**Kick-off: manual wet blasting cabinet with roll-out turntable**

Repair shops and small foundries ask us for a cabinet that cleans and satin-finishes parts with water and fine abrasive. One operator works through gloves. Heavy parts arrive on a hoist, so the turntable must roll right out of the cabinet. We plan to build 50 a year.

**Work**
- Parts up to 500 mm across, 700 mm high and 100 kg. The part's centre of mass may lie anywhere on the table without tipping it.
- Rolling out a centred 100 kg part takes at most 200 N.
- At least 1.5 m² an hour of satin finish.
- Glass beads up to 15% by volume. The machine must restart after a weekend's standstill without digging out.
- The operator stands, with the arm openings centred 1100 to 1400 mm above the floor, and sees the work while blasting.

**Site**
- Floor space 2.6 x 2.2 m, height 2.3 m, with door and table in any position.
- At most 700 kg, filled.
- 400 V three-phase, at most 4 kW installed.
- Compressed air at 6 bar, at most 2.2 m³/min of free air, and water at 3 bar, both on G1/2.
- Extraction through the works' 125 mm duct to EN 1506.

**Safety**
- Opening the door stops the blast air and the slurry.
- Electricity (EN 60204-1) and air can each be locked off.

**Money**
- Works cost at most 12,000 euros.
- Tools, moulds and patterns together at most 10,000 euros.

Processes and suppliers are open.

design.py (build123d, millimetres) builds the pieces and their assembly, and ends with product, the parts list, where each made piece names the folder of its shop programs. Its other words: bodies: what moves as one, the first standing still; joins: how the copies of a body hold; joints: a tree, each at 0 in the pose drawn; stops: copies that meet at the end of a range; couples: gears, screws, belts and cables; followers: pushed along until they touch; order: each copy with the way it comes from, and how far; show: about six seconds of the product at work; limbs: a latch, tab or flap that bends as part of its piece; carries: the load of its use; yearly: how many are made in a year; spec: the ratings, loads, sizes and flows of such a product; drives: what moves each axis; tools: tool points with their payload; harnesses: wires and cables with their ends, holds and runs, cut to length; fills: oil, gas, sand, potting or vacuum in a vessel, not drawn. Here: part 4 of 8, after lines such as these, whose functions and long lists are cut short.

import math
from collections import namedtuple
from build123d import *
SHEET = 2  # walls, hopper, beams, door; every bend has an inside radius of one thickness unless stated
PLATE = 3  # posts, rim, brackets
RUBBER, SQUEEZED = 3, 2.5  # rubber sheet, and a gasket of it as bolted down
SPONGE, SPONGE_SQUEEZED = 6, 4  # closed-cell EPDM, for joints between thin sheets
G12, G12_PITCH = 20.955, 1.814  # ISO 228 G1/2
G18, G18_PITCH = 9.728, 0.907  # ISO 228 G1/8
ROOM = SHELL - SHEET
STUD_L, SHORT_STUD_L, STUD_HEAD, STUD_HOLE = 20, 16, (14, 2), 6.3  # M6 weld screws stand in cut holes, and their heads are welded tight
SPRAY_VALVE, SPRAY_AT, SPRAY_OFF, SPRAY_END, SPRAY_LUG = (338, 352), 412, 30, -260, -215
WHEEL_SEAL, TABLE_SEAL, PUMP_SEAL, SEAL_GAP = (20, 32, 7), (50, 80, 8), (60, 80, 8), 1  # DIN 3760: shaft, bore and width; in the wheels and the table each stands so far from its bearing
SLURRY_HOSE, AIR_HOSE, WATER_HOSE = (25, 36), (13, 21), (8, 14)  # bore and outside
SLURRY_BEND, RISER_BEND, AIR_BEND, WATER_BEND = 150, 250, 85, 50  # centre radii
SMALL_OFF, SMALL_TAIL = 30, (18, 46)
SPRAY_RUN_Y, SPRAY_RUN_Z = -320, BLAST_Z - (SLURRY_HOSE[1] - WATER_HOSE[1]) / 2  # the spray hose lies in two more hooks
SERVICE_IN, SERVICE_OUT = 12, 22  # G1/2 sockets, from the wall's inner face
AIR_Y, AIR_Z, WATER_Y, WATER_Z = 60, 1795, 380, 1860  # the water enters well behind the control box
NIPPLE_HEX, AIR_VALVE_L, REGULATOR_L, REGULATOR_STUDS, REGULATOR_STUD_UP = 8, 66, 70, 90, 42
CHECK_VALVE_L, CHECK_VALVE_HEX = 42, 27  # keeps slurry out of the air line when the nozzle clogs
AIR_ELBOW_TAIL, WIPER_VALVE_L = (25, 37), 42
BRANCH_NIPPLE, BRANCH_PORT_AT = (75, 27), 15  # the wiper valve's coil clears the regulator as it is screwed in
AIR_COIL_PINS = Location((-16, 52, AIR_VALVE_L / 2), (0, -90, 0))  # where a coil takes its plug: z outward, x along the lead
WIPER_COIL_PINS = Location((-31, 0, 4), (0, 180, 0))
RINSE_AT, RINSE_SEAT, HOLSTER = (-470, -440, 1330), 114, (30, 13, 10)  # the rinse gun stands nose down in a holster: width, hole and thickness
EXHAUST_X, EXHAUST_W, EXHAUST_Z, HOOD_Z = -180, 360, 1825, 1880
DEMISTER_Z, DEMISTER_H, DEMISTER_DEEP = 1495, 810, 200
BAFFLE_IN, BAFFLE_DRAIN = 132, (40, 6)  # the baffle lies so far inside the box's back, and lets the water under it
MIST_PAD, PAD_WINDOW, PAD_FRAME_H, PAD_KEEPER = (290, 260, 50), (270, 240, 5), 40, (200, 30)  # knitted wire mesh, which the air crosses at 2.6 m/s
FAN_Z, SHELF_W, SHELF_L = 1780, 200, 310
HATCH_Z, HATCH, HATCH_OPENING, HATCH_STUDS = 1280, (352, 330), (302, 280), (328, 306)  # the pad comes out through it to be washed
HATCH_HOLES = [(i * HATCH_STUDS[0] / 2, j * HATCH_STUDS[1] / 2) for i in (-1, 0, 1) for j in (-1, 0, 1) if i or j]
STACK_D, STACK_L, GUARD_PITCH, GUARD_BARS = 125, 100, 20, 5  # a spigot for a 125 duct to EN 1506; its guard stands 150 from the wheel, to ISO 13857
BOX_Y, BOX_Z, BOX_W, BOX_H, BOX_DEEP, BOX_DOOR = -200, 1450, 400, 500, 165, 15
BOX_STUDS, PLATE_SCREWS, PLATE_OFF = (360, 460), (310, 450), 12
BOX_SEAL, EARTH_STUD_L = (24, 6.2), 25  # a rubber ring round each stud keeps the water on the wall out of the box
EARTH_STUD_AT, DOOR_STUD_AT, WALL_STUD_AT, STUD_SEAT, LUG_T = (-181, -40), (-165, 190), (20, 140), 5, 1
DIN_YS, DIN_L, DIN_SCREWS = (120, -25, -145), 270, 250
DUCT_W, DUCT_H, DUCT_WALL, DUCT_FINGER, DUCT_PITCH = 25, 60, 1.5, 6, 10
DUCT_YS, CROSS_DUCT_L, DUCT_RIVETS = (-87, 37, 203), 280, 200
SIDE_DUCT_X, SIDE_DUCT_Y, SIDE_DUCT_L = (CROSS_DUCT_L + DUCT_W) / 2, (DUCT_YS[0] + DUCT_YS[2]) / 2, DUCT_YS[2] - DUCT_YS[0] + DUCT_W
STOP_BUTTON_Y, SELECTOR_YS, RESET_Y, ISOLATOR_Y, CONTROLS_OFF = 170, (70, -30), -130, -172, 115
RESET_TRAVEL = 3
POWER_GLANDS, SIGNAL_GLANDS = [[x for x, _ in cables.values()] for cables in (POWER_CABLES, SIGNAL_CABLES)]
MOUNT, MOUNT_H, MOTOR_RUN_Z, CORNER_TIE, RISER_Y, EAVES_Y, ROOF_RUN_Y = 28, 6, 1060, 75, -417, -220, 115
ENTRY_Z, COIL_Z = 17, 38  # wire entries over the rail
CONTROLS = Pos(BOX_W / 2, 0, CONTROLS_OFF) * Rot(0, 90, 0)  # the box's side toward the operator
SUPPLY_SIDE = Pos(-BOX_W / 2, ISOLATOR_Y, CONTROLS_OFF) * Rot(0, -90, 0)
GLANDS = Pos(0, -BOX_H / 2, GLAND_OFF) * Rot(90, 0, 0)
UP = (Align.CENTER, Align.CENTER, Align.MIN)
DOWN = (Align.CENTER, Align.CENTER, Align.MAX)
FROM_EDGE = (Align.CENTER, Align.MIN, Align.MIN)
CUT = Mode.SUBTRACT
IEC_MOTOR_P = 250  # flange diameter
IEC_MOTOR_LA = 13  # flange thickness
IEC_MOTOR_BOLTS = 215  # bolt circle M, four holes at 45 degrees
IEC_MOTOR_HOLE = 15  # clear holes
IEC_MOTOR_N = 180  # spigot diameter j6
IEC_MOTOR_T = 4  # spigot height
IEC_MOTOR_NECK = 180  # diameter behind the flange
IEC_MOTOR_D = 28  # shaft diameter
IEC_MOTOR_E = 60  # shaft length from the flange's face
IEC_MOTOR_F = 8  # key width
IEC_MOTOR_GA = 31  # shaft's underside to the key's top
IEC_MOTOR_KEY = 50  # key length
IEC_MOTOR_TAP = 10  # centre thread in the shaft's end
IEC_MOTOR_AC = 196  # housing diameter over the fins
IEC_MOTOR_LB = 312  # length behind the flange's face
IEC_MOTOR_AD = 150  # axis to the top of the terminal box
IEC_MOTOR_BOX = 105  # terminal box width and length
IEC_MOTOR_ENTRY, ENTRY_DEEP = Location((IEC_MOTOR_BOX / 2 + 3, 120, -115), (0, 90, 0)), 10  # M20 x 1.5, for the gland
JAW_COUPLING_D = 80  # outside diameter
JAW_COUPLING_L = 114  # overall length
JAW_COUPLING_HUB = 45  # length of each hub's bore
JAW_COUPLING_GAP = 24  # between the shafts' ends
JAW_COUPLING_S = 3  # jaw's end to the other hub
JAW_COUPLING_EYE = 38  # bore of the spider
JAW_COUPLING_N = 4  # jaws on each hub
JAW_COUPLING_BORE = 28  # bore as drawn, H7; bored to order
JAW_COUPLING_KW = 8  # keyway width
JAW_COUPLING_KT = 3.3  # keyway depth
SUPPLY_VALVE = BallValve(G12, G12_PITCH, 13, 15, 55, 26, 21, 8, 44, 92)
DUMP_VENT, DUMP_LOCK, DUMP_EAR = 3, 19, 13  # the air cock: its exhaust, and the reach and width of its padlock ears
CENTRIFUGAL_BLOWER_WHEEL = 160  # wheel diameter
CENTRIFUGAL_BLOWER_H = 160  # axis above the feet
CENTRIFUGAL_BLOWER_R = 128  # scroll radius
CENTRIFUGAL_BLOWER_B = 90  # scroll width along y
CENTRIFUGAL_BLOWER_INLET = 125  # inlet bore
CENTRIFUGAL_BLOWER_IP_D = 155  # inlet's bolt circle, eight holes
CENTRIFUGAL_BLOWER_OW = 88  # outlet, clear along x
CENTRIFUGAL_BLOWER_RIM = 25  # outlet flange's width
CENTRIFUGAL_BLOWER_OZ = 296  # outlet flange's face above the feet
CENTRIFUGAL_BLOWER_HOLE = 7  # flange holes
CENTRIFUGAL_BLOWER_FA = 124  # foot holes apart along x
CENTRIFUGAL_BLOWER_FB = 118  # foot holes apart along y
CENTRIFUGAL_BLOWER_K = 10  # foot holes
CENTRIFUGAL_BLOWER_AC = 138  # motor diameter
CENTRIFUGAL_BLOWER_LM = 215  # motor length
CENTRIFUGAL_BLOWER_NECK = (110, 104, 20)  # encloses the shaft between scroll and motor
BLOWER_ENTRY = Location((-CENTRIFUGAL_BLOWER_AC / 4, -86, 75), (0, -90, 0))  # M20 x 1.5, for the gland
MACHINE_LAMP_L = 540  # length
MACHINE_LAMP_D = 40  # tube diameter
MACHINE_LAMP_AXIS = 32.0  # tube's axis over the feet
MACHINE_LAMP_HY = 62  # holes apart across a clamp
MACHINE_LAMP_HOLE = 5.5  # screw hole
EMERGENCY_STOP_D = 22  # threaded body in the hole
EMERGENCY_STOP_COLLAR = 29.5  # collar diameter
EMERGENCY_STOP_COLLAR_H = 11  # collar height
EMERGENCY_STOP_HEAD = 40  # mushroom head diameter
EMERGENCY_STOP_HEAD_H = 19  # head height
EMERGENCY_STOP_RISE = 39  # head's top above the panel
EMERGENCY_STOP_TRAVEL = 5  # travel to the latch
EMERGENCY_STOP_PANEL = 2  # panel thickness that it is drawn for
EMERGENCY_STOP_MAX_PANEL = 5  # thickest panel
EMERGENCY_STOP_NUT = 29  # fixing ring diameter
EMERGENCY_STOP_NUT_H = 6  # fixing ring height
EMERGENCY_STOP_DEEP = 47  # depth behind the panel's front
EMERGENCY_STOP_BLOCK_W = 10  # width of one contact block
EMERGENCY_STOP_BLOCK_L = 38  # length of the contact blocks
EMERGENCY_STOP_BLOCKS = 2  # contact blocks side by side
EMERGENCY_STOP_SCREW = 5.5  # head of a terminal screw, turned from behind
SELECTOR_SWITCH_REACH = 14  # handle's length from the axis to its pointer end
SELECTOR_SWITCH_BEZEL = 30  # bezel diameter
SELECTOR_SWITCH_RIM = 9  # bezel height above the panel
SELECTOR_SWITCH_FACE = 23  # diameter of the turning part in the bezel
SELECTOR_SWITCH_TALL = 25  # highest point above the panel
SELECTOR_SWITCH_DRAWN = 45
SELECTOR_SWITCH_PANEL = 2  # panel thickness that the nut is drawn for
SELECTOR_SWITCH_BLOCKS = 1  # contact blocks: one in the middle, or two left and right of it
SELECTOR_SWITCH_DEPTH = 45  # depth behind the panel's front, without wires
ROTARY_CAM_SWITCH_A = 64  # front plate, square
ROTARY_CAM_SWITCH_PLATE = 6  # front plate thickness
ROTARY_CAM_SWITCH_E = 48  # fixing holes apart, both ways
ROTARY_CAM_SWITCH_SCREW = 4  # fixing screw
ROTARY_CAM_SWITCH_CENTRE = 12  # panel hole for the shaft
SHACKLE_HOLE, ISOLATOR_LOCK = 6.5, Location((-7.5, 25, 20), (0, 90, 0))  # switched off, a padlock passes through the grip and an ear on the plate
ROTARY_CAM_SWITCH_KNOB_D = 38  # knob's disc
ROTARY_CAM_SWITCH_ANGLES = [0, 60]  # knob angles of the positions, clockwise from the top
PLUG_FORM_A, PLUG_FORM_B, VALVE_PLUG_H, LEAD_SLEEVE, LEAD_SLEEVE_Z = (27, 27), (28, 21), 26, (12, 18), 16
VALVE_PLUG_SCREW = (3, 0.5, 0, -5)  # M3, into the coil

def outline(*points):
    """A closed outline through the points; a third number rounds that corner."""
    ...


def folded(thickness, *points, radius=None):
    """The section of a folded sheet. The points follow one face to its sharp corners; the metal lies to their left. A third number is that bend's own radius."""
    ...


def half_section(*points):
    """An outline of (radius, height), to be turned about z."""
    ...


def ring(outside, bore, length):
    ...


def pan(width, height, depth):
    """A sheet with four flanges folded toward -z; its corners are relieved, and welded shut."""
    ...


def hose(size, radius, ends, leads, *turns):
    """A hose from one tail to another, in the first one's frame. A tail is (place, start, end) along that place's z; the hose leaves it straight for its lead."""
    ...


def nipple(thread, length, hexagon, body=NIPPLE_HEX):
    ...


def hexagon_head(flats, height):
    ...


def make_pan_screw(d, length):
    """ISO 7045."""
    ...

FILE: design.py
def make_spray_hose():
    return hose(WATER_HOSE, WATER_BEND, SPRAY_ENDS, ((SPRAY_RUN_Z - WATER_Z) * math.sqrt(2) - SMALL_TAIL[1], 72), *[(x, SPRAY_RUN_Y, SPRAY_RUN_Z) for x in (SPRAY_RUN_X, SPRAY_VALVE[0])])


def make_rinse_gun():
    """Its origin is the root of its tail."""
    with BuildPart() as part:
        revolve(half_section((2.5, 28), (4.25, 28), (4.25, 0), (12, 0), (14, -30), (14, -100), (6, -115), (6, -160), (1.5, -160), (1.5, -110), (2.5, -100)), Axis.Z)
        extrude(Plane.XZ * outline((10, -98), (22, -98), (36, -15), (32, -14), (19, -88), (10, -88)), 6, both=True)  # squeeze lever
    return part.part


def make_rinse_holster():
    """It reaches out from the front frame. Its origin is the mouth of its hole."""
    width, hole, thickness = HOLSTER
    with BuildPart() as part:
        with BuildSketch():
            Circle(width / 2)
            Rectangle(width, ROOM + RINSE_AT[1], align=(Align.CENTER, Align.MAX))
            Circle(hole / 2, mode=CUT)
        extrude(amount=-thickness)
    return part.part


def make_air_valve():
    """Two-way solenoid valve. The air runs along z from its first face; the coil stands toward +y."""
    with BuildPart() as part:
        with BuildSketch():
            RegularPolygon(14, 6, major_radius=False)
        extrude(amount=AIR_VALVE_L)
        with Locations(Location((0, 0, AIR_VALVE_L / 2), (-90, 0, 0))):
            Box(44, 38, 28, align=UP)
            Cylinder(7, 80, align=UP)
            with Locations((0, 0, 32)):
                Box(32, 38, 40, align=UP)  # coil
        with Locations(AIR_COIL_PINS):
            Hole(VALVE_PLUG_SCREW[0] / 2, 6)
        Cylinder(7.5, AIR_VALVE_L, align=UP, mode=CUT)
        with Locations((0, 0, 0), (0, 0, AIR_VALVE_L)):
            Cylinder(G12 / 2, 28, mode=CUT)
    return part.part


def make_check_valve():
    """A male inlet down from z = 0, and a female outlet on top."""
    with BuildPart() as part:
        add(hexagon_head(CHECK_VALVE_HEX, CHECK_VALVE_L))
        Cylinder(G12 / 2, 13, align=DOWN)
        with Locations((0, 0, CHECK_VALVE_L)):
            CounterBoreHole(7, G12 / 2, 14)
    return part.part

def make_branch_nipple():
    with BuildPart() as part:
        add(nipple(G12, 12, *BRANCH_NIPPLE[::-1]))
        with Locations(BRANCH_PORT):
            Hole(G18 / 2, BRANCH_NIPPLE[1] / 2)
    return part.part


def make_wiper_valve():
    """Small solenoid valve: a male inlet down from z = 0, a push-in outlet on top, the coil toward -x."""
    with BuildPart() as part:
        Cylinder(G18 / 2, 6, align=DOWN)
        Box(22, 22, WIPER_VALVE_L - 10, align=UP)
        Cylinder(6, WIPER_VALVE_L, align=UP)
        with Locations(Location((0, 0, 18), (0, -90, 0))):
            Cylinder(5, 52, align=UP)
            with Locations((0, 0, 15)):
                Box(28, 22, 30, align=UP)  # coil
        with Locations(WIPER_COIL_PINS):
            Hole(VALVE_PLUG_SCREW[0] / 2, 6)
        Cylinder(2, 3 * WIPER_VALVE_L, mode=CUT)
    return part.part


def make_valve_plug(length, width):
    """It sits on a coil at z = 0, held by the screw through its middle; the lead leaves toward +x."""
    with BuildPart() as part:
        Box(length, width, VALVE_PLUG_H, align=UP)
        fillet(part.edges().filter_by(Axis.Z), 3)
        fillet(part.edges().group_by(Axis.Z)[-1], 1.5)
        with Locations(Location((length / 2, 0, LEAD_SLEEVE_Z), (0, 90, 0))):
            Cone(LEAD_SLEEVE[0] / 2, LEAD_SLEEVE[0] / 2 - 2, LEAD_SLEEVE[1], align=UP)
        with Locations((0, 0, VALVE_PLUG_H)):
            add(make_pan_screw(VALVE_PLUG_SCREW[0], VALVE_PLUG_H - VALVE_PLUG_SCREW[3]))
    return part.part


def make_filter_regulator():
    """The air runs along z from its first face; the knob stands toward +y, and the wall lies toward +x."""
    wall = SERVICE_OUT + SMALL_OFF - SHEET
    with BuildPart() as part:
        Box(60, 50, REGULATOR_L, align=UP)
        with Locations(Location((0, 0, REGULATOR_L / 2), (-90, 0, 0))):
            Cylinder(26, 55, align=UP)
            Cylinder(20, 95, align=UP)  # knob
            Cylinder(27, 130, align=DOWN)  # bowl
            Cylinder(6, 147, align=DOWN)
        with Locations(Location((0, 0, REGULATOR_L / 2), (0, -90, 0))):
            Cylinder(6, 40, align=UP)
            with Locations((0, 0, 38)):
                Cylinder(24, 20, align=UP)  # gauge
        with Locations(Location((wall, 0, REGULATOR_L / 2), (0, -90, 0))):
            Box(30, 30, wall - 29, align=UP)
            Box(REGULATOR_STUDS + 20, 110, PLATE, align=UP)  # bracket
            with Locations((-REGULATOR_STUDS / 2, REGULATOR_STUD_UP), (REGULATOR_STUDS / 2, REGULATOR_STUD_UP)):
                Hole(4, PLATE)
        Cylinder(7.5, REGULATOR_L, align=UP, mode=CUT)
        with Locations((0, 0, 0), (0, 0, REGULATOR_L)):
            Cylinder(G12 / 2, 28, mode=CUT)
    return part.part


# Exhaust


def make_exhaust_hood():
    with BuildPart() as part:
        extrude(Plane.YZ * folded(SHEET, (-150, -72), (0, 0), (0, 25)), EXHAUST_W / 2, both=True)
    return part.part


def make_demister_box():
    with BuildPart() as part:
        add(pan(EXHAUST_W, DEMISTER_H, DEMISTER_DEEP))
        with Locations((0, FAN_Z - DEMISTER_Z)):
            Hole(CENTRIFUGAL_BLOWER_INLET / 2, SHEET)
        with BuildSketch():
            with Locations((0, HATCH_Z - DEMISTER_Z)):
                RectangleRounded(*HATCH_OPENING, 10)
                with Locations(*HATCH_HOLES):
                    Circle(STUD_HOLE / 2)
        extrude(amount=-SHEET, mode=CUT)
    return part.part


def hatch_plate(thickness, is_open):
    with BuildPart() as part:
        with BuildSketch():
            RectangleRounded(*HATCH, 10)
            with Locations(*HATCH_HOLES):
                Circle(3.5, mode=CUT)
            if is_open:
                RectangleRounded(*HATCH_OPENING, 10, mode=CUT)
        extrude(amount=thickness)
    return part.part


def make_demister_hatch():
    return hatch_plate(SHEET, is_open=False)


def make_hatch_gasket():
    return hatch_plate(SPONGE, is_open=True)


def make_fan_gasket():
    return ring(CENTRIFUGAL_BLOWER_IP_D + 24, CENTRIFUGAL_BLOWER_INLET, SPONGE)


def make_demister_baffle():
    """The mist goes down before it, drops its coarse load, and turns through the pad's window."""
    height = DEMISTER_H - 2 * SHEET
    with BuildPart() as part:
        with BuildSketch():
            Rectangle(EXHAUST_W - 2 * SHEET, height)
            with Locations((0, HATCH_Z - DEMISTER_Z)):
                RectangleRounded(*PAD_WINDOW, mode=CUT)
            with Locations((0, -height / 2)):
                Rectangle(*BAFFLE_DRAIN, align=FROM_EDGE[:2], mode=CUT)
        extrude(amount=-SHEET)
    return part.part


def make_pad_frame():
    """A tray on the baffle, into which the pad is pushed."""
    with BuildPart() as part:
        add(pan(*[size + 2 * SHEET for size in MIST_PAD[:2]], PAD_FRAME_H))
        with BuildSketch():
            RectangleRounded(*PAD_WINDOW)
        extrude(amount=-SHEET, mode=CUT)
    return part.part


def make_mist_pad():
    with BuildPart() as part:
        Box(*MIST_PAD, align=UP)
        chamfer(part.edges().group_by(Axis.Z)[0], SHEET)
        with BuildSketch():
            with GridLocations(30, 30, 9, 8):
                Rectangle(27, 27)
        extrude(amount=MIST_PAD[2], mode=CUT)
    return part.part


def make_pad_keeper():
    """A bow on the hatch, which keeps the pad in its frame against the draught."""
    side, reach = PAD_KEEPER[0] / 2, BAFFLE_IN - SHEET - MIST_PAD[2] + SPONGE_SQUEEZED
    with BuildPart() as part:
        extrude(Plane.XZ * folded(SHEET, (-side, 0), (-side, -reach), (side, -reach), (side, 0)), PAD_KEEPER[1] / 2, both=True)
    return part.part


def make_stack_flange():
    with BuildPart() as part:
        with BuildSketch():
            RectangleRounded(*[size + CENTRIFUGAL_BLOWER_RIM for size in GUARD_BOLTS], 5)
            RectangleRounded(CENTRIFUGAL_BLOWER_OW, CENTRIFUGAL_BLOWER_B - 6, 5, mode=CUT)
            with GridLocations(*GUARD_BOLTS, 2, 2):
                Circle(3.3, mode=CUT)
        extrude(amount=SHEET)
    return part.part


def make_exhaust_stack():
    return ring(STACK_D - 1, STACK_D - 1 - 2 * SHEET, STACK_L)


def make_fan_guard():
    with BuildPart() as part:
        with BuildSketch():
            Rectangle(STACK_D, STACK_D)
            Circle(STACK_D / 2 - 2 * SHEET, mode=CUT)
            with GridLocations(GUARD_PITCH, 0, GUARD_BARS, 1):
                Rectangle(PLATE, STACK_D)
            Circle((STACK_D - 1) / 2, mode=Mode.INTERSECT)
        extrude(amount=SHEET)
    return part.part


def make_fan_shelf():
    """Its origin is the middle of the top face's edge at the demister."""
    side = SHELF_W / 2
    with BuildPart() as part:
        extrude(Plane.XZ * folded(PLATE, (side, -150), (side, 0), (-side, 0), (-side, -150), radius=4), -SHELF_L)
        extrude(Plane.YZ * outline((30, -150), (SHELF_L, -150), (SHELF_L, -25)), SHELF_W, both=True, mode=CUT)
        with Locations((0, SPONGE_SQUEEZED + FAN_FEET_Y)):
            with GridLocations(CENTRIFUGAL_BLOWER_FA, CENTRIFUGAL_BLOWER_FB, 2, 2):
                Hole(4.5)
    return part.part


# Controls


def bond_stud():
    """The M6 earth stud that box and door come with."""
    with BuildPart() as stud:
        Cylinder(6, STUD_SEAT, align=DOWN)
        Cylinder(3, 9, align=UP)
    return stud.part


def make_control_box():
    with BuildPart() as part:
        Box(BOX_W, BOX_H, BOX_DEEP, align=UP)
        fillet(part.edges().filter_by(Axis.Z), 4)
        with Locations((0, 0, SHEET)):
            Box(BOX_W - 2 * SHEET, BOX_H - 2 * SHEET, BOX_DEEP, align=UP, mode=CUT)
            with GridLocations(*PLATE_SCREWS, 2, 2):
                Cylinder(7, PLATE_OFF - SHEET, align=UP)
                Cylinder(3, PLATE_OFF - SHEET, align=UP, mode=CUT)
        with GridLocations(*BOX_STUDS, 2, 2):
            Hole(4, SHEET)
        with Locations(CONTROLS):
            with Locations(*[(0, y) for y in (STOP_BUTTON_Y, *SELECTOR_YS, RESET_Y)]):
                Hole(11.15, SHEET)  # 22 hole, with its notch
                with Locations((0, 11.5)):
                    Box(3.2, 2.8, SHEET, align=DOWN, mode=CUT)
        with Locations(SUPPLY_SIDE):
            Hole(ROTARY_CAM_SWITCH_CENTRE / 2, SHEET)
            with GridLocations(ROTARY_CAM_SWITCH_E, ROTARY_CAM_SWITCH_E, 2, 2):
                Hole(2.25, SHEET)
        with Locations(EARTH_STUD_AT):
            Hole(4, SHEET)
        add(WALL_STUD * bond_stud())
        for places, thread in ((POWER_GLANDS, 20), (SIGNAL_GLANDS, 16)):
            with Locations(*[GLANDS * Pos(x, 0) for x in places]):
                Hole(thread / 2 + 0.1, SHEET)
        with Locations(*BOX_HINGES):
            Cylinder(6, 25, align=DOWN)
            with Locations((5, 7)):
                Box(8, 12, 25, align=DOWN)
            Cylinder(3, 25, align=UP)
    return part.part


def make_box_seal():
    return ring(*BOX_SEAL, RUBBER)


def make_control_box_door():
    with BuildPart() as part:
        with Locations((0, 0, BOX_DEEP)):
            Box(BOX_W, BOX_H, BOX_DOOR, align=UP)
            fillet(part.edges().filter_by(Axis.Z), 4)
            Box(BOX_W - 2 * SHEET, BOX_H - 2 * SHEET, BOX_DOOR - SHEET, align=UP, mode=CUT)
        with Locations((BOX_W / 2 - 30, 0, BOX_DEEP + BOX_DOOR)):
            Cylinder(14, 5, align=UP)  # quarter-turn lock
        add(DOOR_STUD * bond_stud())
        with Locations(*BOX_HINGES):
            Cylinder(6, 25, align=UP)
            with Locations((5, -7)):
                Box(8, 12, 25, align=UP)
            Cylinder(3.05, 25, align=UP, mode=CUT)
    return part.part


def make_mounting_plate():
    with BuildPart() as part:
        with BuildSketch():
            RectangleRounded(PLATE_SCREWS[0] + 20, PLATE_SCREWS[1] + 20, 5)
            with GridLocations(*PLATE_SCREWS, 2, 2):
                Circle(3.3, mode=CUT)
            with Locations(*[(side * DIN_SCREWS / 2, y) for y in DIN_YS for side in (-1, 1)]):
                Circle(2.25, mode=CUT)
            with Locations(*DUCT_FIXINGS):
                Circle(2.1, mode=CUT)
        extrude(amount=SHEET)
    return part.part


def make_duct(length, *mouths):
    """Slotted trunking with its lid, along x. mouths: for its -y and its +y wall, the (x, width) where fingers are broken out."""
    pitches = [(k + 0.5) * DUCT_PITCH - length / 2 for k in range(length // DUCT_PITCH)]
    fingers = [(x, side * (DUCT_W - DUCT_WALL) / 2) for side, gaps in zip((-1, 1), mouths) for x in pitches if all(2 * abs(x - middle) >= width + DUCT_FINGER for middle, width in gaps)]
    with BuildPart() as part:
        Box(length, DUCT_W, DUCT_H, align=UP)
        with Locations((0, 0, DUCT_WALL)):
            Box(length, DUCT_W - 2 * DUCT_WALL, DUCT_H - 2 * DUCT_WALL, align=UP, mode=CUT)
        with BuildSketch(Plane.XY.offset(10)):
            Rectangle(length, DUCT_W)
            with Locations(*fingers):
                Rectangle(DUCT_FINGER, DUCT_WALL, mode=CUT)
        extrude(amount=DUCT_H - 16, mode=CUT)
        with GridLocations(DUCT_RIVETS, 0, 2, 1):
            Hole(2.1, DUCT_WALL)
    return part.part


def cross_duct(below, above):
    return make_duct(CROSS_DUCT_L, *[[(x, 11) for x in xs] for xs in (below, above)])


def side_duct(side, exits):
    """It opens to the cross ducts, and at the heights of the exits to the box's wall."""
    return make_duct(SIDE_DUCT_L, *[[(side * (y - SIDE_DUCT_Y), width) for y in ys] for ys, width in ((exits, 11), (DUCT_YS, DUCT_W))])


def make_din_rail():
    """EN 60715, 35 x 7.5."""
    half = [(13.5, 0), (13.5, 6.5), (17.5, 6.5), (17.5, 7.5), (12.5, 7.5), (12.5, 1)]
    with BuildPart() as part:
        extrude(Plane.YZ * outline(*half, *[(-y, z) for y, z in half[::-1]]), DIN_L / 2, both=True)
        with GridLocations(DIN_SCREWS, 0, 2, 1):
            Hole(2.25)
    return part.part


def make_rail_device(width, height, depth, nose, shoulder, entries=(ENTRY_Z,)):
    """A device that clips on the rail; z = 0 is the rail's face."""
    with BuildPart() as part:
        with Locations((0, 0, -5.5)):
            Box(width, height, shoulder + 5.5, align=UP)
            Box(width, nose, depth + 5.5, align=UP)
            Box(width, 33.8, 5.5, align=UP, mode=CUT)
        Box(width, 35.2, 1.1, align=DOWN, mode=CUT)
        for z in entries:
            with Locations((0, -height / 2, z), (0, height / 2, z)):
                Box(width - 1.6, 16, 5, mode=CUT)
    return part.part


def make_gland(thread, cable):
    with BuildPart() as part:
        add(hexagon_head(thread + 5, 6))
        revolve(half_section((0, -9), (thread / 2, -9), (thread / 2, 9), (thread / 2 + 2, 9), (thread / 2 + 2, 21), (thread / 2 - 2, 26), (0, 26)), Axis.Z)
        Cylinder(cable / 2, 60, mode=CUT)
    return part.part


def make_tie_mount():
    with BuildPart() as part:
        Box(MOUNT, MOUNT, 2, align=UP)
        Box(14, 10, MOUNT_H, align=UP)
        with Locations((0, 0, 2)):
            Box(6, MOUNT, 2.2, align=UP, mode=CUT)
    return part.part


def make_gland_nut(thread):
    with BuildPart() as part:
        add(hexagon_head(thread + 6, 6))
        Cylinder(thread / 2, 20, mode=CUT)
    return part.part


# Units as sold


def make_iec_motor_housing():
    front, back = -0.19 * IEC_MOTOR_AC - IEC_MOTOR_LA, -IEC_MOTOR_LB + 0.4 * IEC_MOTOR_AC  # the finned part
    with BuildPart() as housing:
        with BuildSketch(Plane.XY.offset(front)):
            Circle(IEC_MOTOR_AC * 0.44)
            with PolarLocations(IEC_MOTOR_AC * 0.45, 36):
                Rectangle(IEC_MOTOR_AC * 0.1, IEC_MOTOR_AC * 0.018)
            Circle(IEC_MOTOR_AC / 2, mode=Mode.INTERSECT)
        extrude(amount=back - front)
        with Locations((0, 0, front)):
            Cylinder(IEC_MOTOR_AC * 0.48, IEC_MOTOR_AC * 0.12, align=DOWN)  # front shield
            Cylinder(IEC_MOTOR_NECK / 2, -front, align=UP)
        with Locations((0, 0, -IEC_MOTOR_LA / 2)):
            Cylinder(IEC_MOTOR_P / 2, IEC_MOTOR_LA)
        with Locations((0, 0, IEC_MOTOR_T / 2)):
            Cylinder(IEC_MOTOR_N / 2, IEC_MOTOR_T)
        with PolarLocations(IEC_MOTOR_BOLTS / 2, 4, 45):
            Cylinder(IEC_MOTOR_HOLE / 2, 2 * IEC_MOTOR_LA, mode=CUT)
        with Locations((0, IEC_MOTOR_AD - 1, front - IEC_MOTOR_BOX * 0.62)):
            Box(IEC_MOTOR_BOX, IEC_MOTOR_AD - IEC_MOTOR_AC * 0.4, IEC_MOTOR_BOX, align=(Align.CENTER, Align.MAX, Align.CENTER))  # terminal box
        with Locations((0, IEC_MOTOR_AD - 4, front - IEC_MOTOR_BOX * 0.62)):
            Box(IEC_MOTOR_BOX + 4, 8, IEC_MOTOR_BOX + 4)  # its lid
            with GridLocations(IEC_MOTOR_BOX - 10, 0.1, 2, 1):
                with Locations((0, 4, IEC_MOTOR_BOX / 2 - 5), (0, 4, 5 - IEC_MOTOR_BOX / 2)):
                    Box(6, 2, 6, mode=CUT)  # screws, sunk
        with Locations(IEC_MOTOR_ENTRY):
            Cylinder(15, ENTRY_DEEP, align=DOWN)
            Hole(10, ENTRY_DEEP)
        Cylinder(IEC_MOTOR_D / 2 + 0.1, 3 * IEC_MOTOR_LB, mode=CUT)
    return housing.part


def make_iec_motor_cowl():
    with BuildPart() as cowl:
        with Locations((0, 0, -IEC_MOTOR_LB)):
            Cylinder(IEC_MOTOR_AC / 2, IEC_MOTOR_AC * 0.4, align=UP)
        fillet(cowl.edges().group_by(Axis.Z)[0], IEC_MOTOR_AC * 0.05)
        with Locations((0, 0, 3 - IEC_MOTOR_LB)):
            Cylinder(IEC_MOTOR_AC * 0.47, IEC_MOTOR_AC, align=UP, mode=CUT)
        with BuildSketch(Plane.XY.offset(-IEC_MOTOR_LB)):
            for k in (0.36, 0.3, 0.24, 0.18, 0.12):
                Circle(IEC_MOTOR_AC * (k + 0.018))
                Circle(IEC_MOTOR_AC * (k - 0.018), mode=CUT)
            with PolarLocations(0, 3):
                Rectangle(IEC_MOTOR_AC, IEC_MOTOR_AC * 0.04, mode=CUT)  # spokes
        extrude(amount=4, mode=CUT)  # air grille
    return cowl.part


def make_iec_motor_shaft():
    with BuildPart() as shaft:
        with Locations((0, 0, IEC_MOTOR_E)):
            Cylinder(IEC_MOTOR_D / 2, IEC_MOTOR_E + IEC_MOTOR_LB - 0.1 * IEC_MOTOR_AC, align=DOWN)
        chamfer(shaft.edges().group_by(Axis.Z)[-1], IEC_MOTOR_D * 0.05)
        with Locations((0, IEC_MOTOR_GA - IEC_MOTOR_D / 2, IEC_MOTOR_E / 2)):
            Box(IEC_MOTOR_F, IEC_MOTOR_D / 2, IEC_MOTOR_KEY, align=(Align.CENTER, Align.MAX, Align.CENTER))  # key
        with Locations((0, 0, IEC_MOTOR_E)):
            Cylinder(IEC_MOTOR_TAP / 2, 4 * IEC_MOTOR_TAP, mode=CUT)
        with Locations((0, 0, -IEC_MOTOR_LB + 0.2 * IEC_MOTOR_AC)):
            Cylinder(IEC_MOTOR_AC * 0.1, IEC_MOTOR_AC * 0.16)  # fan
            with PolarLocations(IEC_MOTOR_AC * 0.22, 7):
                Box(IEC_MOTOR_AC * 0.28, 3, IEC_MOTOR_AC * 0.16)
    return shaft.part


def coupling_jaws(count, start, inner, z0, z1, play):  # sectors round the axis
    half = math.radians(45 / JAW_COUPLING_N - play)
    with BuildPart() as jaws:
        with BuildSketch(Plane.XY.offset(z0)):
            with PolarLocations(0, count, start):
                Polygon((0, 0), (JAW_COUPLING_D, -JAW_COUPLING_D * math.tan(half)), (JAW_COUPLING_D, JAW_COUPLING_D * math.tan(half)), align=None)
            Circle(JAW_COUPLING_D / 2, mode=Mode.INTERSECT)
            Circle(inner, mode=CUT)
        extrude(amount=z1 - z0)
    return jaws.part


def make_jaw_coupling_hub():
    with BuildPart() as hub:
        Cylinder(JAW_COUPLING_D / 2, JAW_COUPLING_HUB, align=UP)
        add(coupling_jaws(JAW_COUPLING_N, 0, JAW_COUPLING_EYE / 2 + 0.1 * JAW_COUPLING_D, JAW_COUPLING_HUB, JAW_COUPLING_HUB + JAW_COUPLING_GAP - JAW_COUPLING_S, 0.3))
        Cylinder(JAW_COUPLING_BORE / 2, 2 * JAW_COUPLING_HUB, mode=CUT)
        with Locations((0, JAW_COUPLING_BORE / 2 + JAW_COUPLING_KT, 0)):
            Box(JAW_COUPLING_KW, JAW_COUPLING_BORE / 2, JAW_COUPLING_HUB, align=(Align.CENTER, Align.MAX, Align.MIN), mode=CUT)
        with Locations(HUB_SCREWS[0] * Pos(0, 0, -1)):
            Cylinder(4, JAW_COUPLING_D, align=UP, mode=CUT)
    return hub.part


def make_jaw_coupling_spider():
    with BuildPart() as spider:
        add(coupling_jaws(2 * JAW_COUPLING_N, 90 / JAW_COUPLING_N, JAW_COUPLING_EYE / 2, JAW_COUPLING_HUB + JAW_COUPLING_S, JAW_COUPLING_HUB + JAW_COUPLING_GAP - JAW_COUPLING_S, 0))
        with Locations((0, 0, JAW_COUPLING_HUB + JAW_COUPLING_GAP / 2)):
            Cylinder(JAW_COUPLING_EYE / 2 + 0.1 * JAW_COUPLING_D - 0.3, JAW_COUPLING_GAP - 2 * JAW_COUPLING_S)
            Cylinder(JAW_COUPLING_EYE / 2, JAW_COUPLING_GAP, mode=CUT)
    return spider.part


def make_jaw_coupling_other_hub():
    with BuildPart() as hub:
        with Locations((0, 0, JAW_COUPLING_L)):
            Cylinder(JAW_COUPLING_D / 2, JAW_COUPLING_HUB, align=DOWN)
        add(coupling_jaws(JAW_COUPLING_N, 180 / JAW_COUPLING_N, JAW_COUPLING_EYE / 2 + 0.1 * JAW_COUPLING_D, JAW_COUPLING_HUB + JAW_COUPLING_S, JAW_COUPLING_HUB + JAW_COUPLING_GAP, 0.3))
        with Locations((0, 0, JAW_COUPLING_L)):
            Cylinder(JAW_COUPLING_BORE / 2, 2 * JAW_COUPLING_HUB, mode=CUT)
        with Locations((0, JAW_COUPLING_BORE / 2 + JAW_COUPLING_KT, JAW_COUPLING_L)):
            Box(JAW_COUPLING_KW, JAW_COUPLING_BORE / 2, JAW_COUPLING_HUB, align=(Align.CENTER, Align.MAX, Align.MAX), mode=CUT)
        with Locations(HUB_SCREWS[1] * Pos(0, 0, -1)):
            Cylinder(4, JAW_COUPLING_D, align=UP, mode=CUT)
    return hub.part


def make_shaft_seal(shaft, bore, w):
    r, h = shaft / 2, (bore - shaft) / 2  # h is the room between shaft and housing
    ring = [(0.93, 0), (1, 0.1), (1, 0.9), (0.93, 1), (0.76, 1), (0.72, 0.95), (0.72, 0.28)]
    # the lip touches the shaft at 0.72 of the width: steep (45 deg) on the oil side, shallow (25 deg) on the air side
    lip = [(0.3, 0.28), (0.25, 0.42), (0.3, 0.56), (0.3, 0.76), (0.36, 0.8), (0.36, 0.88), (0.3, 0.95), (0.23, 0.95), (0, 0.72), (0.205, 0.28), (0.22, 0)]
    with BuildPart() as seal:
        with BuildSketch(Plane.XZ):
            with BuildLine():
                Polyline(*[(r + a * h, b * w) for a, b in ring], *[(r + a * w, b * w) for a, b in lip], close=True)
            make_face()
            with Locations((r + 0.34 * w, 0.66 * w)):
                Circle(0.07 * w)  # the garter spring, in its groove, a little to the air side of the edge
        revolve(axis=Axis.Z)
    return seal.part


def make_wheel_cap():
    """A rubber-covered steel cup, open toward -z."""
    _, bore, width = WHEEL_SEAL
    with BuildPart() as cap:
        Cylinder(bore / 2, width, align=UP)
        chamfer(cap.edges().filter_by(GeomType.CIRCLE), 0.5)
        Cylinder(bore / 2 - 1.5, width - 1.5, align=UP, mode=CUT)
    return cap.part


def make_circlip(size):
    inner = size.groove / 2  # it sits on the groove's floor
    across = size.gap / 2 + size.lug_width / 2  # from the middle to a plier hole
    with BuildPart() as clip:
        with BuildSketch() as blank:
            with Locations((0, 0.2 * size.back)):
                Circle(inner + 0.8 * size.back)  # off centre: the ring thins towards its lugs
            with Locations((-across, -0.6 * inner), (across, -0.6 * inner)):
                Rectangle(size.lug_width, inner + size.lug, align=(Align.CENTER, Align.MAX))
            Circle(inner + size.lug, mode=Mode.INTERSECT)
            Circle(inner, mode=CUT)
            Rectangle(size.gap, inner + 2 * size.lug, align=(Align.CENTER, Align.MAX), mode=CUT)
            fillet(blank.vertices(), 0.15 * size.back)
            down = math.sqrt((inner + size.lug - size.hole) ** 2 - across**2)
            with Locations((-across, -down), (across, -down)):
                Circle(size.hole / 2, mode=CUT)  # for the pliers
        extrude(amount=size.thickness)
    return clip.part


def make_valve_body(size):
    with BuildPart() as body:
        with Locations(Rotation(0, 90, 0)):
            Cylinder(size.ball / 2 + 2.5, size.length - 2 * size.deep - 1)
        chamfer(body.edges().filter_by(GeomType.CIRCLE), 1.5)
        for side in (-1, 1):
            with BuildSketch(Plane.YZ.offset(side * size.length / 2)):
                RegularPolygon(size.flats / 2, 6, major_radius=False)
            extrude(amount=-side * (size.deep + 1))
        Cylinder(size.stem / 2 + 3.5, 0.66 * size.height, align=UP)  # the stem's neck
        with Locations(Rotation(0, 90, 0)):
            Cylinder(size.bore / 2, size.length, mode=CUT)
        with Locations(*[Location((side * (size.length - size.deep) / 2, 0, 0), (0, 90, 0)) for side in (-1, 1)]):
            Cylinder(size.thread / 2, size.deep, mode=CUT)
        Sphere(size.ball / 2 + 0.15, mode=CUT)
        Cylinder(size.stem / 2 + 0.1, size.height, align=UP, mode=CUT)
    return body.part


def make_valve_handle(size):
    low, thick, wide = 0.66 * size.height + 0.3, 0.05 * size.height + 0.5, 1.6 * size.stem + 3
    with BuildPart() as handle:
        Sphere(size.ball / 2)
        Cylinder(size.stem / 2, low + 2 * thick + 2, align=UP)
        with Locations(Rotation(0, 90, 0)):
            Cylinder(size.bore / 2, size.length, mode=CUT)
        with BuildSketch(Plane.XZ):  # the lever from the side: a cranked strip
            with BuildLine():
                lever = Polyline((-wide / 2, low + thick / 2), (wide * 0.7, low + thick / 2), (wide * 0.7 + 0.3 * size.height, size.height - thick), (size.reach - 1, size.height - thick))
            trace(lever, thick)
        extrude(amount=wide / 2, both=True)
        with BuildSketch(Plane.YZ.offset(wide * 0.7 + 0.36 * size.height)):  # the plastic sleeve
            with Locations((0, size.height - thick)):
                RectangleRounded(wide + 3, 2 * thick, 0.9 * thick)
        extrude(amount=size.reach - wide * 0.7 - 0.36 * size.height)
        with BuildSketch(Plane.XY.offset(low + thick)):  # the nut
            RegularPolygon(0.8 * size.stem, 6, major_radius=False)
        extrude(amount=0.55 * size.stem)
    return handle.part


def padlock_ear():
    """It reaches from a valve's stem toward +x."""
    with BuildPart() as ear:
        with BuildSketch():
            SlotCenterPoint((DUMP_LOCK / 2, 0), (DUMP_LOCK, 0), DUMP_EAR)
            Circle(SUPPLY_VALVE.stem / 2 + 1, mode=CUT)
            with Locations((DUMP_LOCK, 0)):
                Circle(SHACKLE_HOLE / 2, mode=CUT)
        extrude(amount=SHEET)
    return ear.part


def make_dump_valve():
    """Shut, it lets the air behind it out through its side."""
    with BuildPart() as body:
        add(make_valve_body(SUPPLY_VALVE))
        add(Location((0, 0, 0.66 * SUPPLY_VALVE.height - SHEET), 90) * padlock_ear())
        with Locations(Rot(-90, 0, 0)):
            Cylinder(DUMP_VENT / 2, SUPPLY_VALVE.ball, align=UP, mode=CUT)
    return body.part


def make_dump_valve_handle():
    with BuildPart() as handle:
        add(make_valve_handle(SUPPLY_VALVE))
        add(Location((0, 0, 0.66 * SUPPLY_VALVE.height + 0.5), 180) * padlock_ear())
        with Locations(Rot(90, 0, 0)):
            Cylinder(DUMP_VENT / 2, SUPPLY_VALVE.ball, align=UP, mode=CUT)
    return handle.part


def make_centrifugal_blower_scroll():
    x, y = CENTRIFUGAL_BLOWER_R - CENTRIFUGAL_BLOWER_OW / 2 - 3, CENTRIFUGAL_BLOWER_B / 2 + 10
    with BuildPart() as scroll:
        with Locations(Location((0, y, CENTRIFUGAL_BLOWER_H), (90, 0, 0))):
            Cylinder(CENTRIFUGAL_BLOWER_R, CENTRIFUGAL_BLOWER_B)
        with Locations((x, y, CENTRIFUGAL_BLOWER_H)):
            Box(CENTRIFUGAL_BLOWER_OW + 6, CENTRIFUGAL_BLOWER_B, CENTRIFUGAL_BLOWER_OZ - CENTRIFUGAL_BLOWER_H, align=UP)  # outlet duct
        with Locations((x, y, CENTRIFUGAL_BLOWER_OZ - 5)):
            Box(CENTRIFUGAL_BLOWER_OW + 6 + 2 * CENTRIFUGAL_BLOWER_RIM, CENTRIFUGAL_BLOWER_B + 2 * CENTRIFUGAL_BLOWER_RIM, 5, align=UP)
            with GridLocations(CENTRIFUGAL_BLOWER_OW + 6 + CENTRIFUGAL_BLOWER_RIM, CENTRIFUGAL_BLOWER_B + CENTRIFUGAL_BLOWER_RIM, 2, 2):
                Cylinder(CENTRIFUGAL_BLOWER_HOLE / 2, 20, mode=CUT)
        with Locations(Location((0, 0, CENTRIFUGAL_BLOWER_H), (-90, 0, 0))):
            Cylinder(CENTRIFUGAL_BLOWER_IP_D / 2 + 12, 11, align=UP)  # inlet ring
            with PolarLocations(CENTRIFUGAL_BLOWER_IP_D / 2, 8, 22.5):
                Cylinder(CENTRIFUGAL_BLOWER_HOLE / 2, 16, mode=CUT)
            Cylinder(CENTRIFUGAL_BLOWER_INLET / 2, 20, align=UP, mode=CUT)
        with Locations(Location((0, CENTRIFUGAL_BLOWER_B + 10, CENTRIFUGAL_BLOWER_H), (-90, 0, 0))):
            add(ring(*CENTRIFUGAL_BLOWER_NECK))
        with Locations(Location((0, y, CENTRIFUGAL_BLOWER_H), (90, 0, 0))):
            Cylinder(CENTRIFUGAL_BLOWER_R - 3, CENTRIFUGAL_BLOWER_B - 6, mode=CUT)
            Cylinder(0.09 * CENTRIFUGAL_BLOWER_AC + 2, 3 * CENTRIFUGAL_BLOWER_B, mode=CUT)
        with Locations((x, y, CENTRIFUGAL_BLOWER_H)):
            Box(CENTRIFUGAL_BLOWER_OW, CENTRIFUGAL_BLOWER_B - 6, CENTRIFUGAL_BLOWER_OZ, align=UP, mode=CUT)
        with Locations((0, y, CENTRIFUGAL_BLOWER_H)):
            Hole(3, CENTRIFUGAL_BLOWER_R)  # condensate drain
        with Locations((0, CENTRIFUGAL_BLOWER_B + 30 + 0.45 * CENTRIFUGAL_BLOWER_LM, 0)):  # the motor's stand
            Box(CENTRIFUGAL_BLOWER_FA + 3 * CENTRIFUGAL_BLOWER_K, CENTRIFUGAL_BLOWER_FB + 3 * CENTRIFUGAL_BLOWER_K, 6, align=UP)
            Box(0.5 * CENTRIFUGAL_BLOWER_AC, 0.9 * CENTRIFUGAL_BLOWER_LM + 44, CENTRIFUGAL_BLOWER_H - 0.5 * CENTRIFUGAL_BLOWER_AC, align=UP)
            with GridLocations(CENTRIFUGAL_BLOWER_FA, CENTRIFUGAL_BLOWER_FB, 2, 2):
                Cylinder(CENTRIFUGAL_BLOWER_K / 2, 20, mode=CUT)
        with Locations((0, y + CENTRIFUGAL_BLOWER_B / 2, 0)):  # the stand is hollow as far as the scroll's back wall
            Box(0.5 * CENTRIFUGAL_BLOWER_AC - 8, CENTRIFUGAL_BLOWER_LM + 60, CENTRIFUGAL_BLOWER_H - 0.5 * CENTRIFUGAL_BLOWER_AC - 6, align=FROM_EDGE, mode=CUT)
    return scroll.part


def make_centrifugal_blower_motor():
    with BuildPart() as motor:
        with BuildSketch():
            Circle(CENTRIFUGAL_BLOWER_AC * 0.44)
            with PolarLocations(CENTRIFUGAL_BLOWER_AC * 0.45, 24, 7.5):
                Rectangle(CENTRIFUGAL_BLOWER_AC * 0.08, CENTRIFUGAL_BLOWER_AC * 0.02)
        extrude(amount=0.7 * CENTRIFUGAL_BLOWER_LM)
        with Locations((0, 0, 0.7 * CENTRIFUGAL_BLOWER_LM)):
            Cylinder(0.49 * CENTRIFUGAL_BLOWER_AC, 0.3 * CENTRIFUGAL_BLOWER_LM, align=UP)  # fan cowl
        with Locations((0, 0.4 * CENTRIFUGAL_BLOWER_AC, 0.35 * CENTRIFUGAL_BLOWER_LM)):
            Box(0.45 * CENTRIFUGAL_BLOWER_AC, 0.1 * CENTRIFUGAL_BLOWER_AC, 0.5 * CENTRIFUGAL_BLOWER_LM, align=(Align.CENTER, Align.MIN, Align.CENTER))  # foot
        with Locations((0, -0.4 * CENTRIFUGAL_BLOWER_AC, 0.35 * CENTRIFUGAL_BLOWER_LM)):
            Box(0.5 * CENTRIFUGAL_BLOWER_AC, 0.35 * CENTRIFUGAL_BLOWER_AC, 0.5 * CENTRIFUGAL_BLOWER_AC, align=(Align.CENTER, Align.MAX, Align.CENTER))  # terminal box
        Cylinder(0.07 * CENTRIFUGAL_BLOWER_AC + 0.1, 0.5 * CENTRIFUGAL_BLOWER_LM, align=UP, mode=CUT)
        with Locations(BLOWER_ENTRY):
            Hole(10, ENTRY_DEEP)
    return motor.part


def make_centrifugal_blower_wheel():
    with BuildPart() as wheel:
        with BuildSketch(Plane.XY.offset(18)):
            with PolarLocations(0.42 * CENTRIFUGAL_BLOWER_WHEEL, 16):
                Rectangle(0.15 * CENTRIFUGAL_BLOWER_WHEEL, 2.5, rotation=25)
        extrude(amount=CENTRIFUGAL_BLOWER_B - 22)  # blades
        with Locations((0, 0, CENTRIFUGAL_BLOWER_B - 6)):
            Cylinder(CENTRIFUGAL_BLOWER_WHEEL / 2 + 2, 3, align=UP)  # back plate
            Cylinder(0.07 * CENTRIFUGAL_BLOWER_AC, 30 + 0.45 * CENTRIFUGAL_BLOWER_LM, align=UP)  # the motor's shaft
        with Locations((0, 0, 17)):
            Cylinder(CENTRIFUGAL_BLOWER_WHEEL / 2 + 2, 2, align=UP)
            Cylinder(0.36 * CENTRIFUGAL_BLOWER_WHEEL, 2, align=UP, mode=CUT)
    return wheel.part.moved(Location((0, 0, CENTRIFUGAL_BLOWER_H), (-90, 0, 0)))


def make_machine_lamp_clamp():
    with BuildPart() as clamp:
        Box(20, MACHINE_LAMP_HY + 14, 2, align=UP)
        Box(20, MACHINE_LAMP_D * 0.5, MACHINE_LAMP_AXIS - MACHINE_LAMP_D * 0.4, align=UP)
        with Locations(Location((0, 0, MACHINE_LAMP_AXIS), (0, 90, 0))):
            Cylinder(MACHINE_LAMP_D / 2 + 1.5, 20)
            Cylinder(MACHINE_LAMP_D / 2, 20, mode=CUT)
        with GridLocations(0, MACHINE_LAMP_HY, 1, 2):
            Cylinder(MACHINE_LAMP_HOLE / 2, 10, mode=CUT)
    return clamp.part


def make_machine_lamp_tube():
    with BuildPart() as tube:
        with Locations(Location((0, 0, MACHINE_LAMP_AXIS), (0, 90, 0))):
            Cylinder(MACHINE_LAMP_D / 2, MACHINE_LAMP_L - 50)
            Cylinder(MACHINE_LAMP_D / 2 - 4, MACHINE_LAMP_L - 50, mode=CUT)
    return tube.part


def make_machine_lamp_ends():
    with BuildPart() as ends:
        with Locations(*[Location((x, 0, MACHINE_LAMP_AXIS), (0, 90, 0)) for x in (12.5 - MACHINE_LAMP_L / 2, MACHINE_LAMP_L / 2 - 12.5)]):
            Cylinder(MACHINE_LAMP_D / 2, 25)
        with Locations((0, 0, MACHINE_LAMP_AXIS)):
            Box(MACHINE_LAMP_L - 40, MACHINE_LAMP_D * 0.55, 3)  # the LED strip
    return ends.part


def make_emergency_stop_body():
    with BuildPart() as body:
        Cylinder(EMERGENCY_STOP_COLLAR / 2, EMERGENCY_STOP_COLLAR_H, align=UP)
        fillet(body.edges().group_by(Axis.Z)[-1], 1.2)
        Cylinder(EMERGENCY_STOP_D / 2, EMERGENCY_STOP_MAX_PANEL + EMERGENCY_STOP_NUT_H + 2, rotation=(180, 0, 0), align=UP)
        with Locations((0, 0, EMERGENCY_STOP_COLLAR_H)):
            Cylinder(0.41 * EMERGENCY_STOP_D + 0.15, 2 * EMERGENCY_STOP_TRAVEL + 2, mode=CUT)  # the head's stem slides here
    return body.part

def make_emergency_stop_head():
    with BuildPart() as head:
        with Locations((0, 0, EMERGENCY_STOP_RISE - EMERGENCY_STOP_HEAD_H / 2)):
            Cylinder(EMERGENCY_STOP_HEAD / 2, EMERGENCY_STOP_HEAD_H)
        fillet(head.edges().group_by(Axis.Z)[-1], 0.5 * EMERGENCY_STOP_HEAD_H)
        fillet(head.edges().group_by(Axis.Z)[0], 1.5)
        with Locations((0, 0, EMERGENCY_STOP_COLLAR_H - 0.8)):
            Cylinder(0.41 * EMERGENCY_STOP_D, EMERGENCY_STOP_RISE - EMERGENCY_STOP_COLLAR_H - 2, align=UP)
        with BuildSketch(Plane.XY.offset(EMERGENCY_STOP_RISE)):  # arrows that show the way to turn
            for a in (0, 120, 240):
                SlotArc(CenterArc((0, 0), 0.19 * EMERGENCY_STOP_HEAD, a, 60), 0.035 * EMERGENCY_STOP_HEAD)
                with Locations(Location((0.19 * EMERGENCY_STOP_HEAD * math.cos(math.radians(a)), 0.19 * EMERGENCY_STOP_HEAD * math.sin(math.radians(a)), 0), (0, 0, a + 30))):
                    RegularPolygon(0.07 * EMERGENCY_STOP_HEAD, 3)
        extrude(amount=-0.7, mode=CUT)
    return head.part


def make_emergency_stop_nut():
    with BuildPart() as nut:
        with Locations((0, 0, -EMERGENCY_STOP_PANEL - EMERGENCY_STOP_NUT_H / 2)):
            Cylinder(EMERGENCY_STOP_NUT / 2, EMERGENCY_STOP_NUT_H)
            with PolarLocations(EMERGENCY_STOP_NUT / 2, 12):
                Cylinder(0.05 * EMERGENCY_STOP_NUT, EMERGENCY_STOP_NUT_H, mode=CUT)
            Cylinder(EMERGENCY_STOP_D / 2, EMERGENCY_STOP_NUT_H, mode=CUT)
    return nut.part


def make_emergency_stop_contacts():
    top = -EMERGENCY_STOP_MAX_PANEL - EMERGENCY_STOP_NUT_H - 2
    with BuildPart() as contacts:
        with Locations((0, 0, top - 3)):
            Box(EMERGENCY_STOP_COLLAR, EMERGENCY_STOP_COLLAR, 6)  # coupling on the body's end
        fillet(contacts.edges().filter_by(Axis.Z), 2)
        with Locations((0, 0, (top - 6 - EMERGENCY_STOP_DEEP) / 2)):
            with GridLocations(EMERGENCY_STOP_BLOCK_W, 0, EMERGENCY_STOP_BLOCKS, 1):
                Box(EMERGENCY_STOP_BLOCK_W - 0.3, EMERGENCY_STOP_BLOCK_L, EMERGENCY_STOP_DEEP + top - 6)
        with GridLocations(EMERGENCY_STOP_BLOCK_W, EMERGENCY_STOP_BLOCK_L, EMERGENCY_STOP_BLOCKS, 2):
            with Locations((0, 0, 8 - EMERGENCY_STOP_DEEP)):
                Box(4.5, 12, 4.5, mode=CUT)  # the wire goes in at the block's end
        with GridLocations(EMERGENCY_STOP_BLOCK_W, EMERGENCY_STOP_BLOCK_L - 10, EMERGENCY_STOP_BLOCKS, 2):
            with Locations((0, 0, -EMERGENCY_STOP_DEEP)):
                Cylinder(EMERGENCY_STOP_SCREW / 2 + 0.5, 6, mode=CUT)
            with Locations((0, 0, 2.2 - EMERGENCY_STOP_DEEP)):
                Cylinder(EMERGENCY_STOP_SCREW / 2, 2.4)  # terminal screw, sunk
            with Locations((0, 0, 1 - EMERGENCY_STOP_DEEP)):
                Box(EMERGENCY_STOP_SCREW, 1, 1.6, mode=CUT)
    return contacts.part


def make_selector_switch_head():
    with BuildPart() as head:
        with Locations((0, 0, SELECTOR_SWITCH_RIM / 2)):
            Cylinder(SELECTOR_SWITCH_BEZEL / 2, SELECTOR_SWITCH_RIM)
        chamfer(head.edges().group_by(Axis.Z)[-1], 1.5)
        with Locations((0, 0, -8)):
            Cylinder(11, 16)  # M22 barrel through the panel
        with Locations((0, 11.5, -0.4 * SELECTOR_SWITCH_PANEL)):
            Box(3, 2.4, 0.8 * SELECTOR_SWITCH_PANEL)  # lug that sits in the hole's notch
        with Locations((0, 0, SELECTOR_SWITCH_RIM / 2 + 1)):
            Cylinder(SELECTOR_SWITCH_FACE / 2 + 0.15, SELECTOR_SWITCH_RIM - 2, mode=CUT)  # pocket for the turning part
        with Locations((0, 0, -9)):
            Cylinder(8, 14, mode=CUT)
        revolve(half_section((10.4, -13.6), (11, -13.6), (11, -11.9), (10.4, -11.9)), Axis.Z, mode=CUT)  # groove for the carrier's catch
    return head.part


def make_selector_switch_nut():
    with BuildPart() as nut:
        with Locations((0, 0, -SELECTOR_SWITCH_PANEL - 2.5)):
            Cylinder(14.3, 5)
            Cylinder(11, 5, mode=CUT)
            with PolarLocations(14.6, 12):
                Cylinder(1.2, 5, mode=CUT)  # grips for the ring spanner
    return nut.part


def make_selector_switch_handle():
    with BuildPart() as handle:
        with Locations((0, 0, SELECTOR_SWITCH_RIM / 2 + 1.25)):
            Cylinder(SELECTOR_SWITCH_FACE / 2, SELECTOR_SWITCH_RIM - 1.5)
        with BuildSketch(Plane.XY.offset(SELECTOR_SWITCH_RIM + 0.3)):
            with Locations((0, (SELECTOR_SWITCH_REACH - 13) / 2)):
                RectangleRounded(8, SELECTOR_SWITCH_REACH + 13, 3.5)
        extrude(amount=SELECTOR_SWITCH_TALL - SELECTOR_SWITCH_RIM - 0.3, taper=3)
        fillet(handle.edges().group_by(Axis.Z)[-1], 0.8)
        with Locations((0, SELECTOR_SWITCH_REACH / 2 + 1, SELECTOR_SWITCH_TALL)):
            Box(1.6, SELECTOR_SWITCH_REACH - 5, 1, mode=CUT)  # white pointer line
    return handle.part.rotate(Axis.Z, SELECTOR_SWITCH_DRAWN)


def make_button_cap():
    with BuildPart() as cap:
        with Locations((0, 0, 2 + RESET_TRAVEL)):
            Cylinder(SELECTOR_SWITCH_FACE / 2, SELECTOR_SWITCH_RIM - 2 - RESET_TRAVEL, align=UP)
        fillet(cap.edges().group_by(Axis.Z)[-1], 0.8)
    return cap.part


def make_selector_switch_contacts():
    deep = SELECTOR_SWITCH_DEPTH - 20
    with BuildPart() as block:
        with Locations((0, 0, -16)):
            Box(30, 34, 8)  # carrier
        with Locations((0, 0, -14)):
            Cylinder(11.05, 4, mode=CUT)
        revolve(half_section((10.5, -13.5), (11.1, -13.5), (11.1, -12)), Axis.Z)  # catch
        with Locations((0, 0, -20 - deep / 2)):
            with GridLocations(20, 1, SELECTOR_SWITCH_BLOCKS, 1):  # three places, 10 apart; of two blocks the middle stays free
                Box(9.8, 40, deep)
        with Locations((0, 0, -SELECTOR_SWITCH_DEPTH)):
            with GridLocations(20, 30, SELECTOR_SWITCH_BLOCKS, 2):
                Cylinder(3.3, 8, mode=CUT)
        with Locations((0, 0, -SELECTOR_SWITCH_DEPTH + 3)):
            with GridLocations(20, 30, SELECTOR_SWITCH_BLOCKS, 2):
                Cylinder(2.9, 2)  # terminal screws
                with Locations((0, 0, -1)):
                    Box(5, 0.8, 1.2, mode=CUT)
        with Locations((0, 0, -SELECTOR_SWITCH_DEPTH + 8)):
            with GridLocations(20, 40, SELECTOR_SWITCH_BLOCKS, 2):
                Box(5, 8, 4, mode=CUT)  # wire entries
    return block.part


def make_rotary_cam_switch_plate():
    with BuildPart() as plate:
        with Locations((0, 0, ROTARY_CAM_SWITCH_PLATE / 2)):
            Box(ROTARY_CAM_SWITCH_A, ROTARY_CAM_SWITCH_A, ROTARY_CAM_SWITCH_PLATE)
        fillet(plate.edges().filter_by(Axis.Z), 3)
        fillet(plate.edges().group_by(Axis.Z)[-1], 1)
        with Locations((0, 0, ROTARY_CAM_SWITCH_PLATE)):
            Cylinder(ROTARY_CAM_SWITCH_KNOB_D / 2 + 0.5, 3, mode=CUT)  # the knob's seat
            for a in ROTARY_CAM_SWITCH_ANGLES:  # a mark for each position
                with Locations(Location((0, 0, 0), (0, 0, -a))):
                    with Locations((0, ROTARY_CAM_SWITCH_KNOB_D / 2 + 2.8, 0)):
                        Box(1, 3, 0.8, mode=CUT)
        with Locations((ISOLATOR_LOCK.position.X, ISOLATOR_LOCK.position.Y)):
            Box(3, 12, ISOLATOR_LOCK.position.Z + 7, align=UP)
        with Locations(ISOLATOR_LOCK):
            Hole(SHACKLE_HOLE / 2)
        Cylinder(ROTARY_CAM_SWITCH_CENTRE / 2 - 1, 4 * ROTARY_CAM_SWITCH_PLATE, mode=CUT)
        with GridLocations(ROTARY_CAM_SWITCH_E, ROTARY_CAM_SWITCH_E, 2, 2):
            Cylinder(ROTARY_CAM_SWITCH_SCREW / 2 + 0.1, 4 * ROTARY_CAM_SWITCH_PLATE, mode=CUT)
            with Locations((0, 0, ROTARY_CAM_SWITCH_PLATE)):
                Cylinder(ROTARY_CAM_SWITCH_SCREW + 0.1, 5, mode=CUT)
    return plate.part
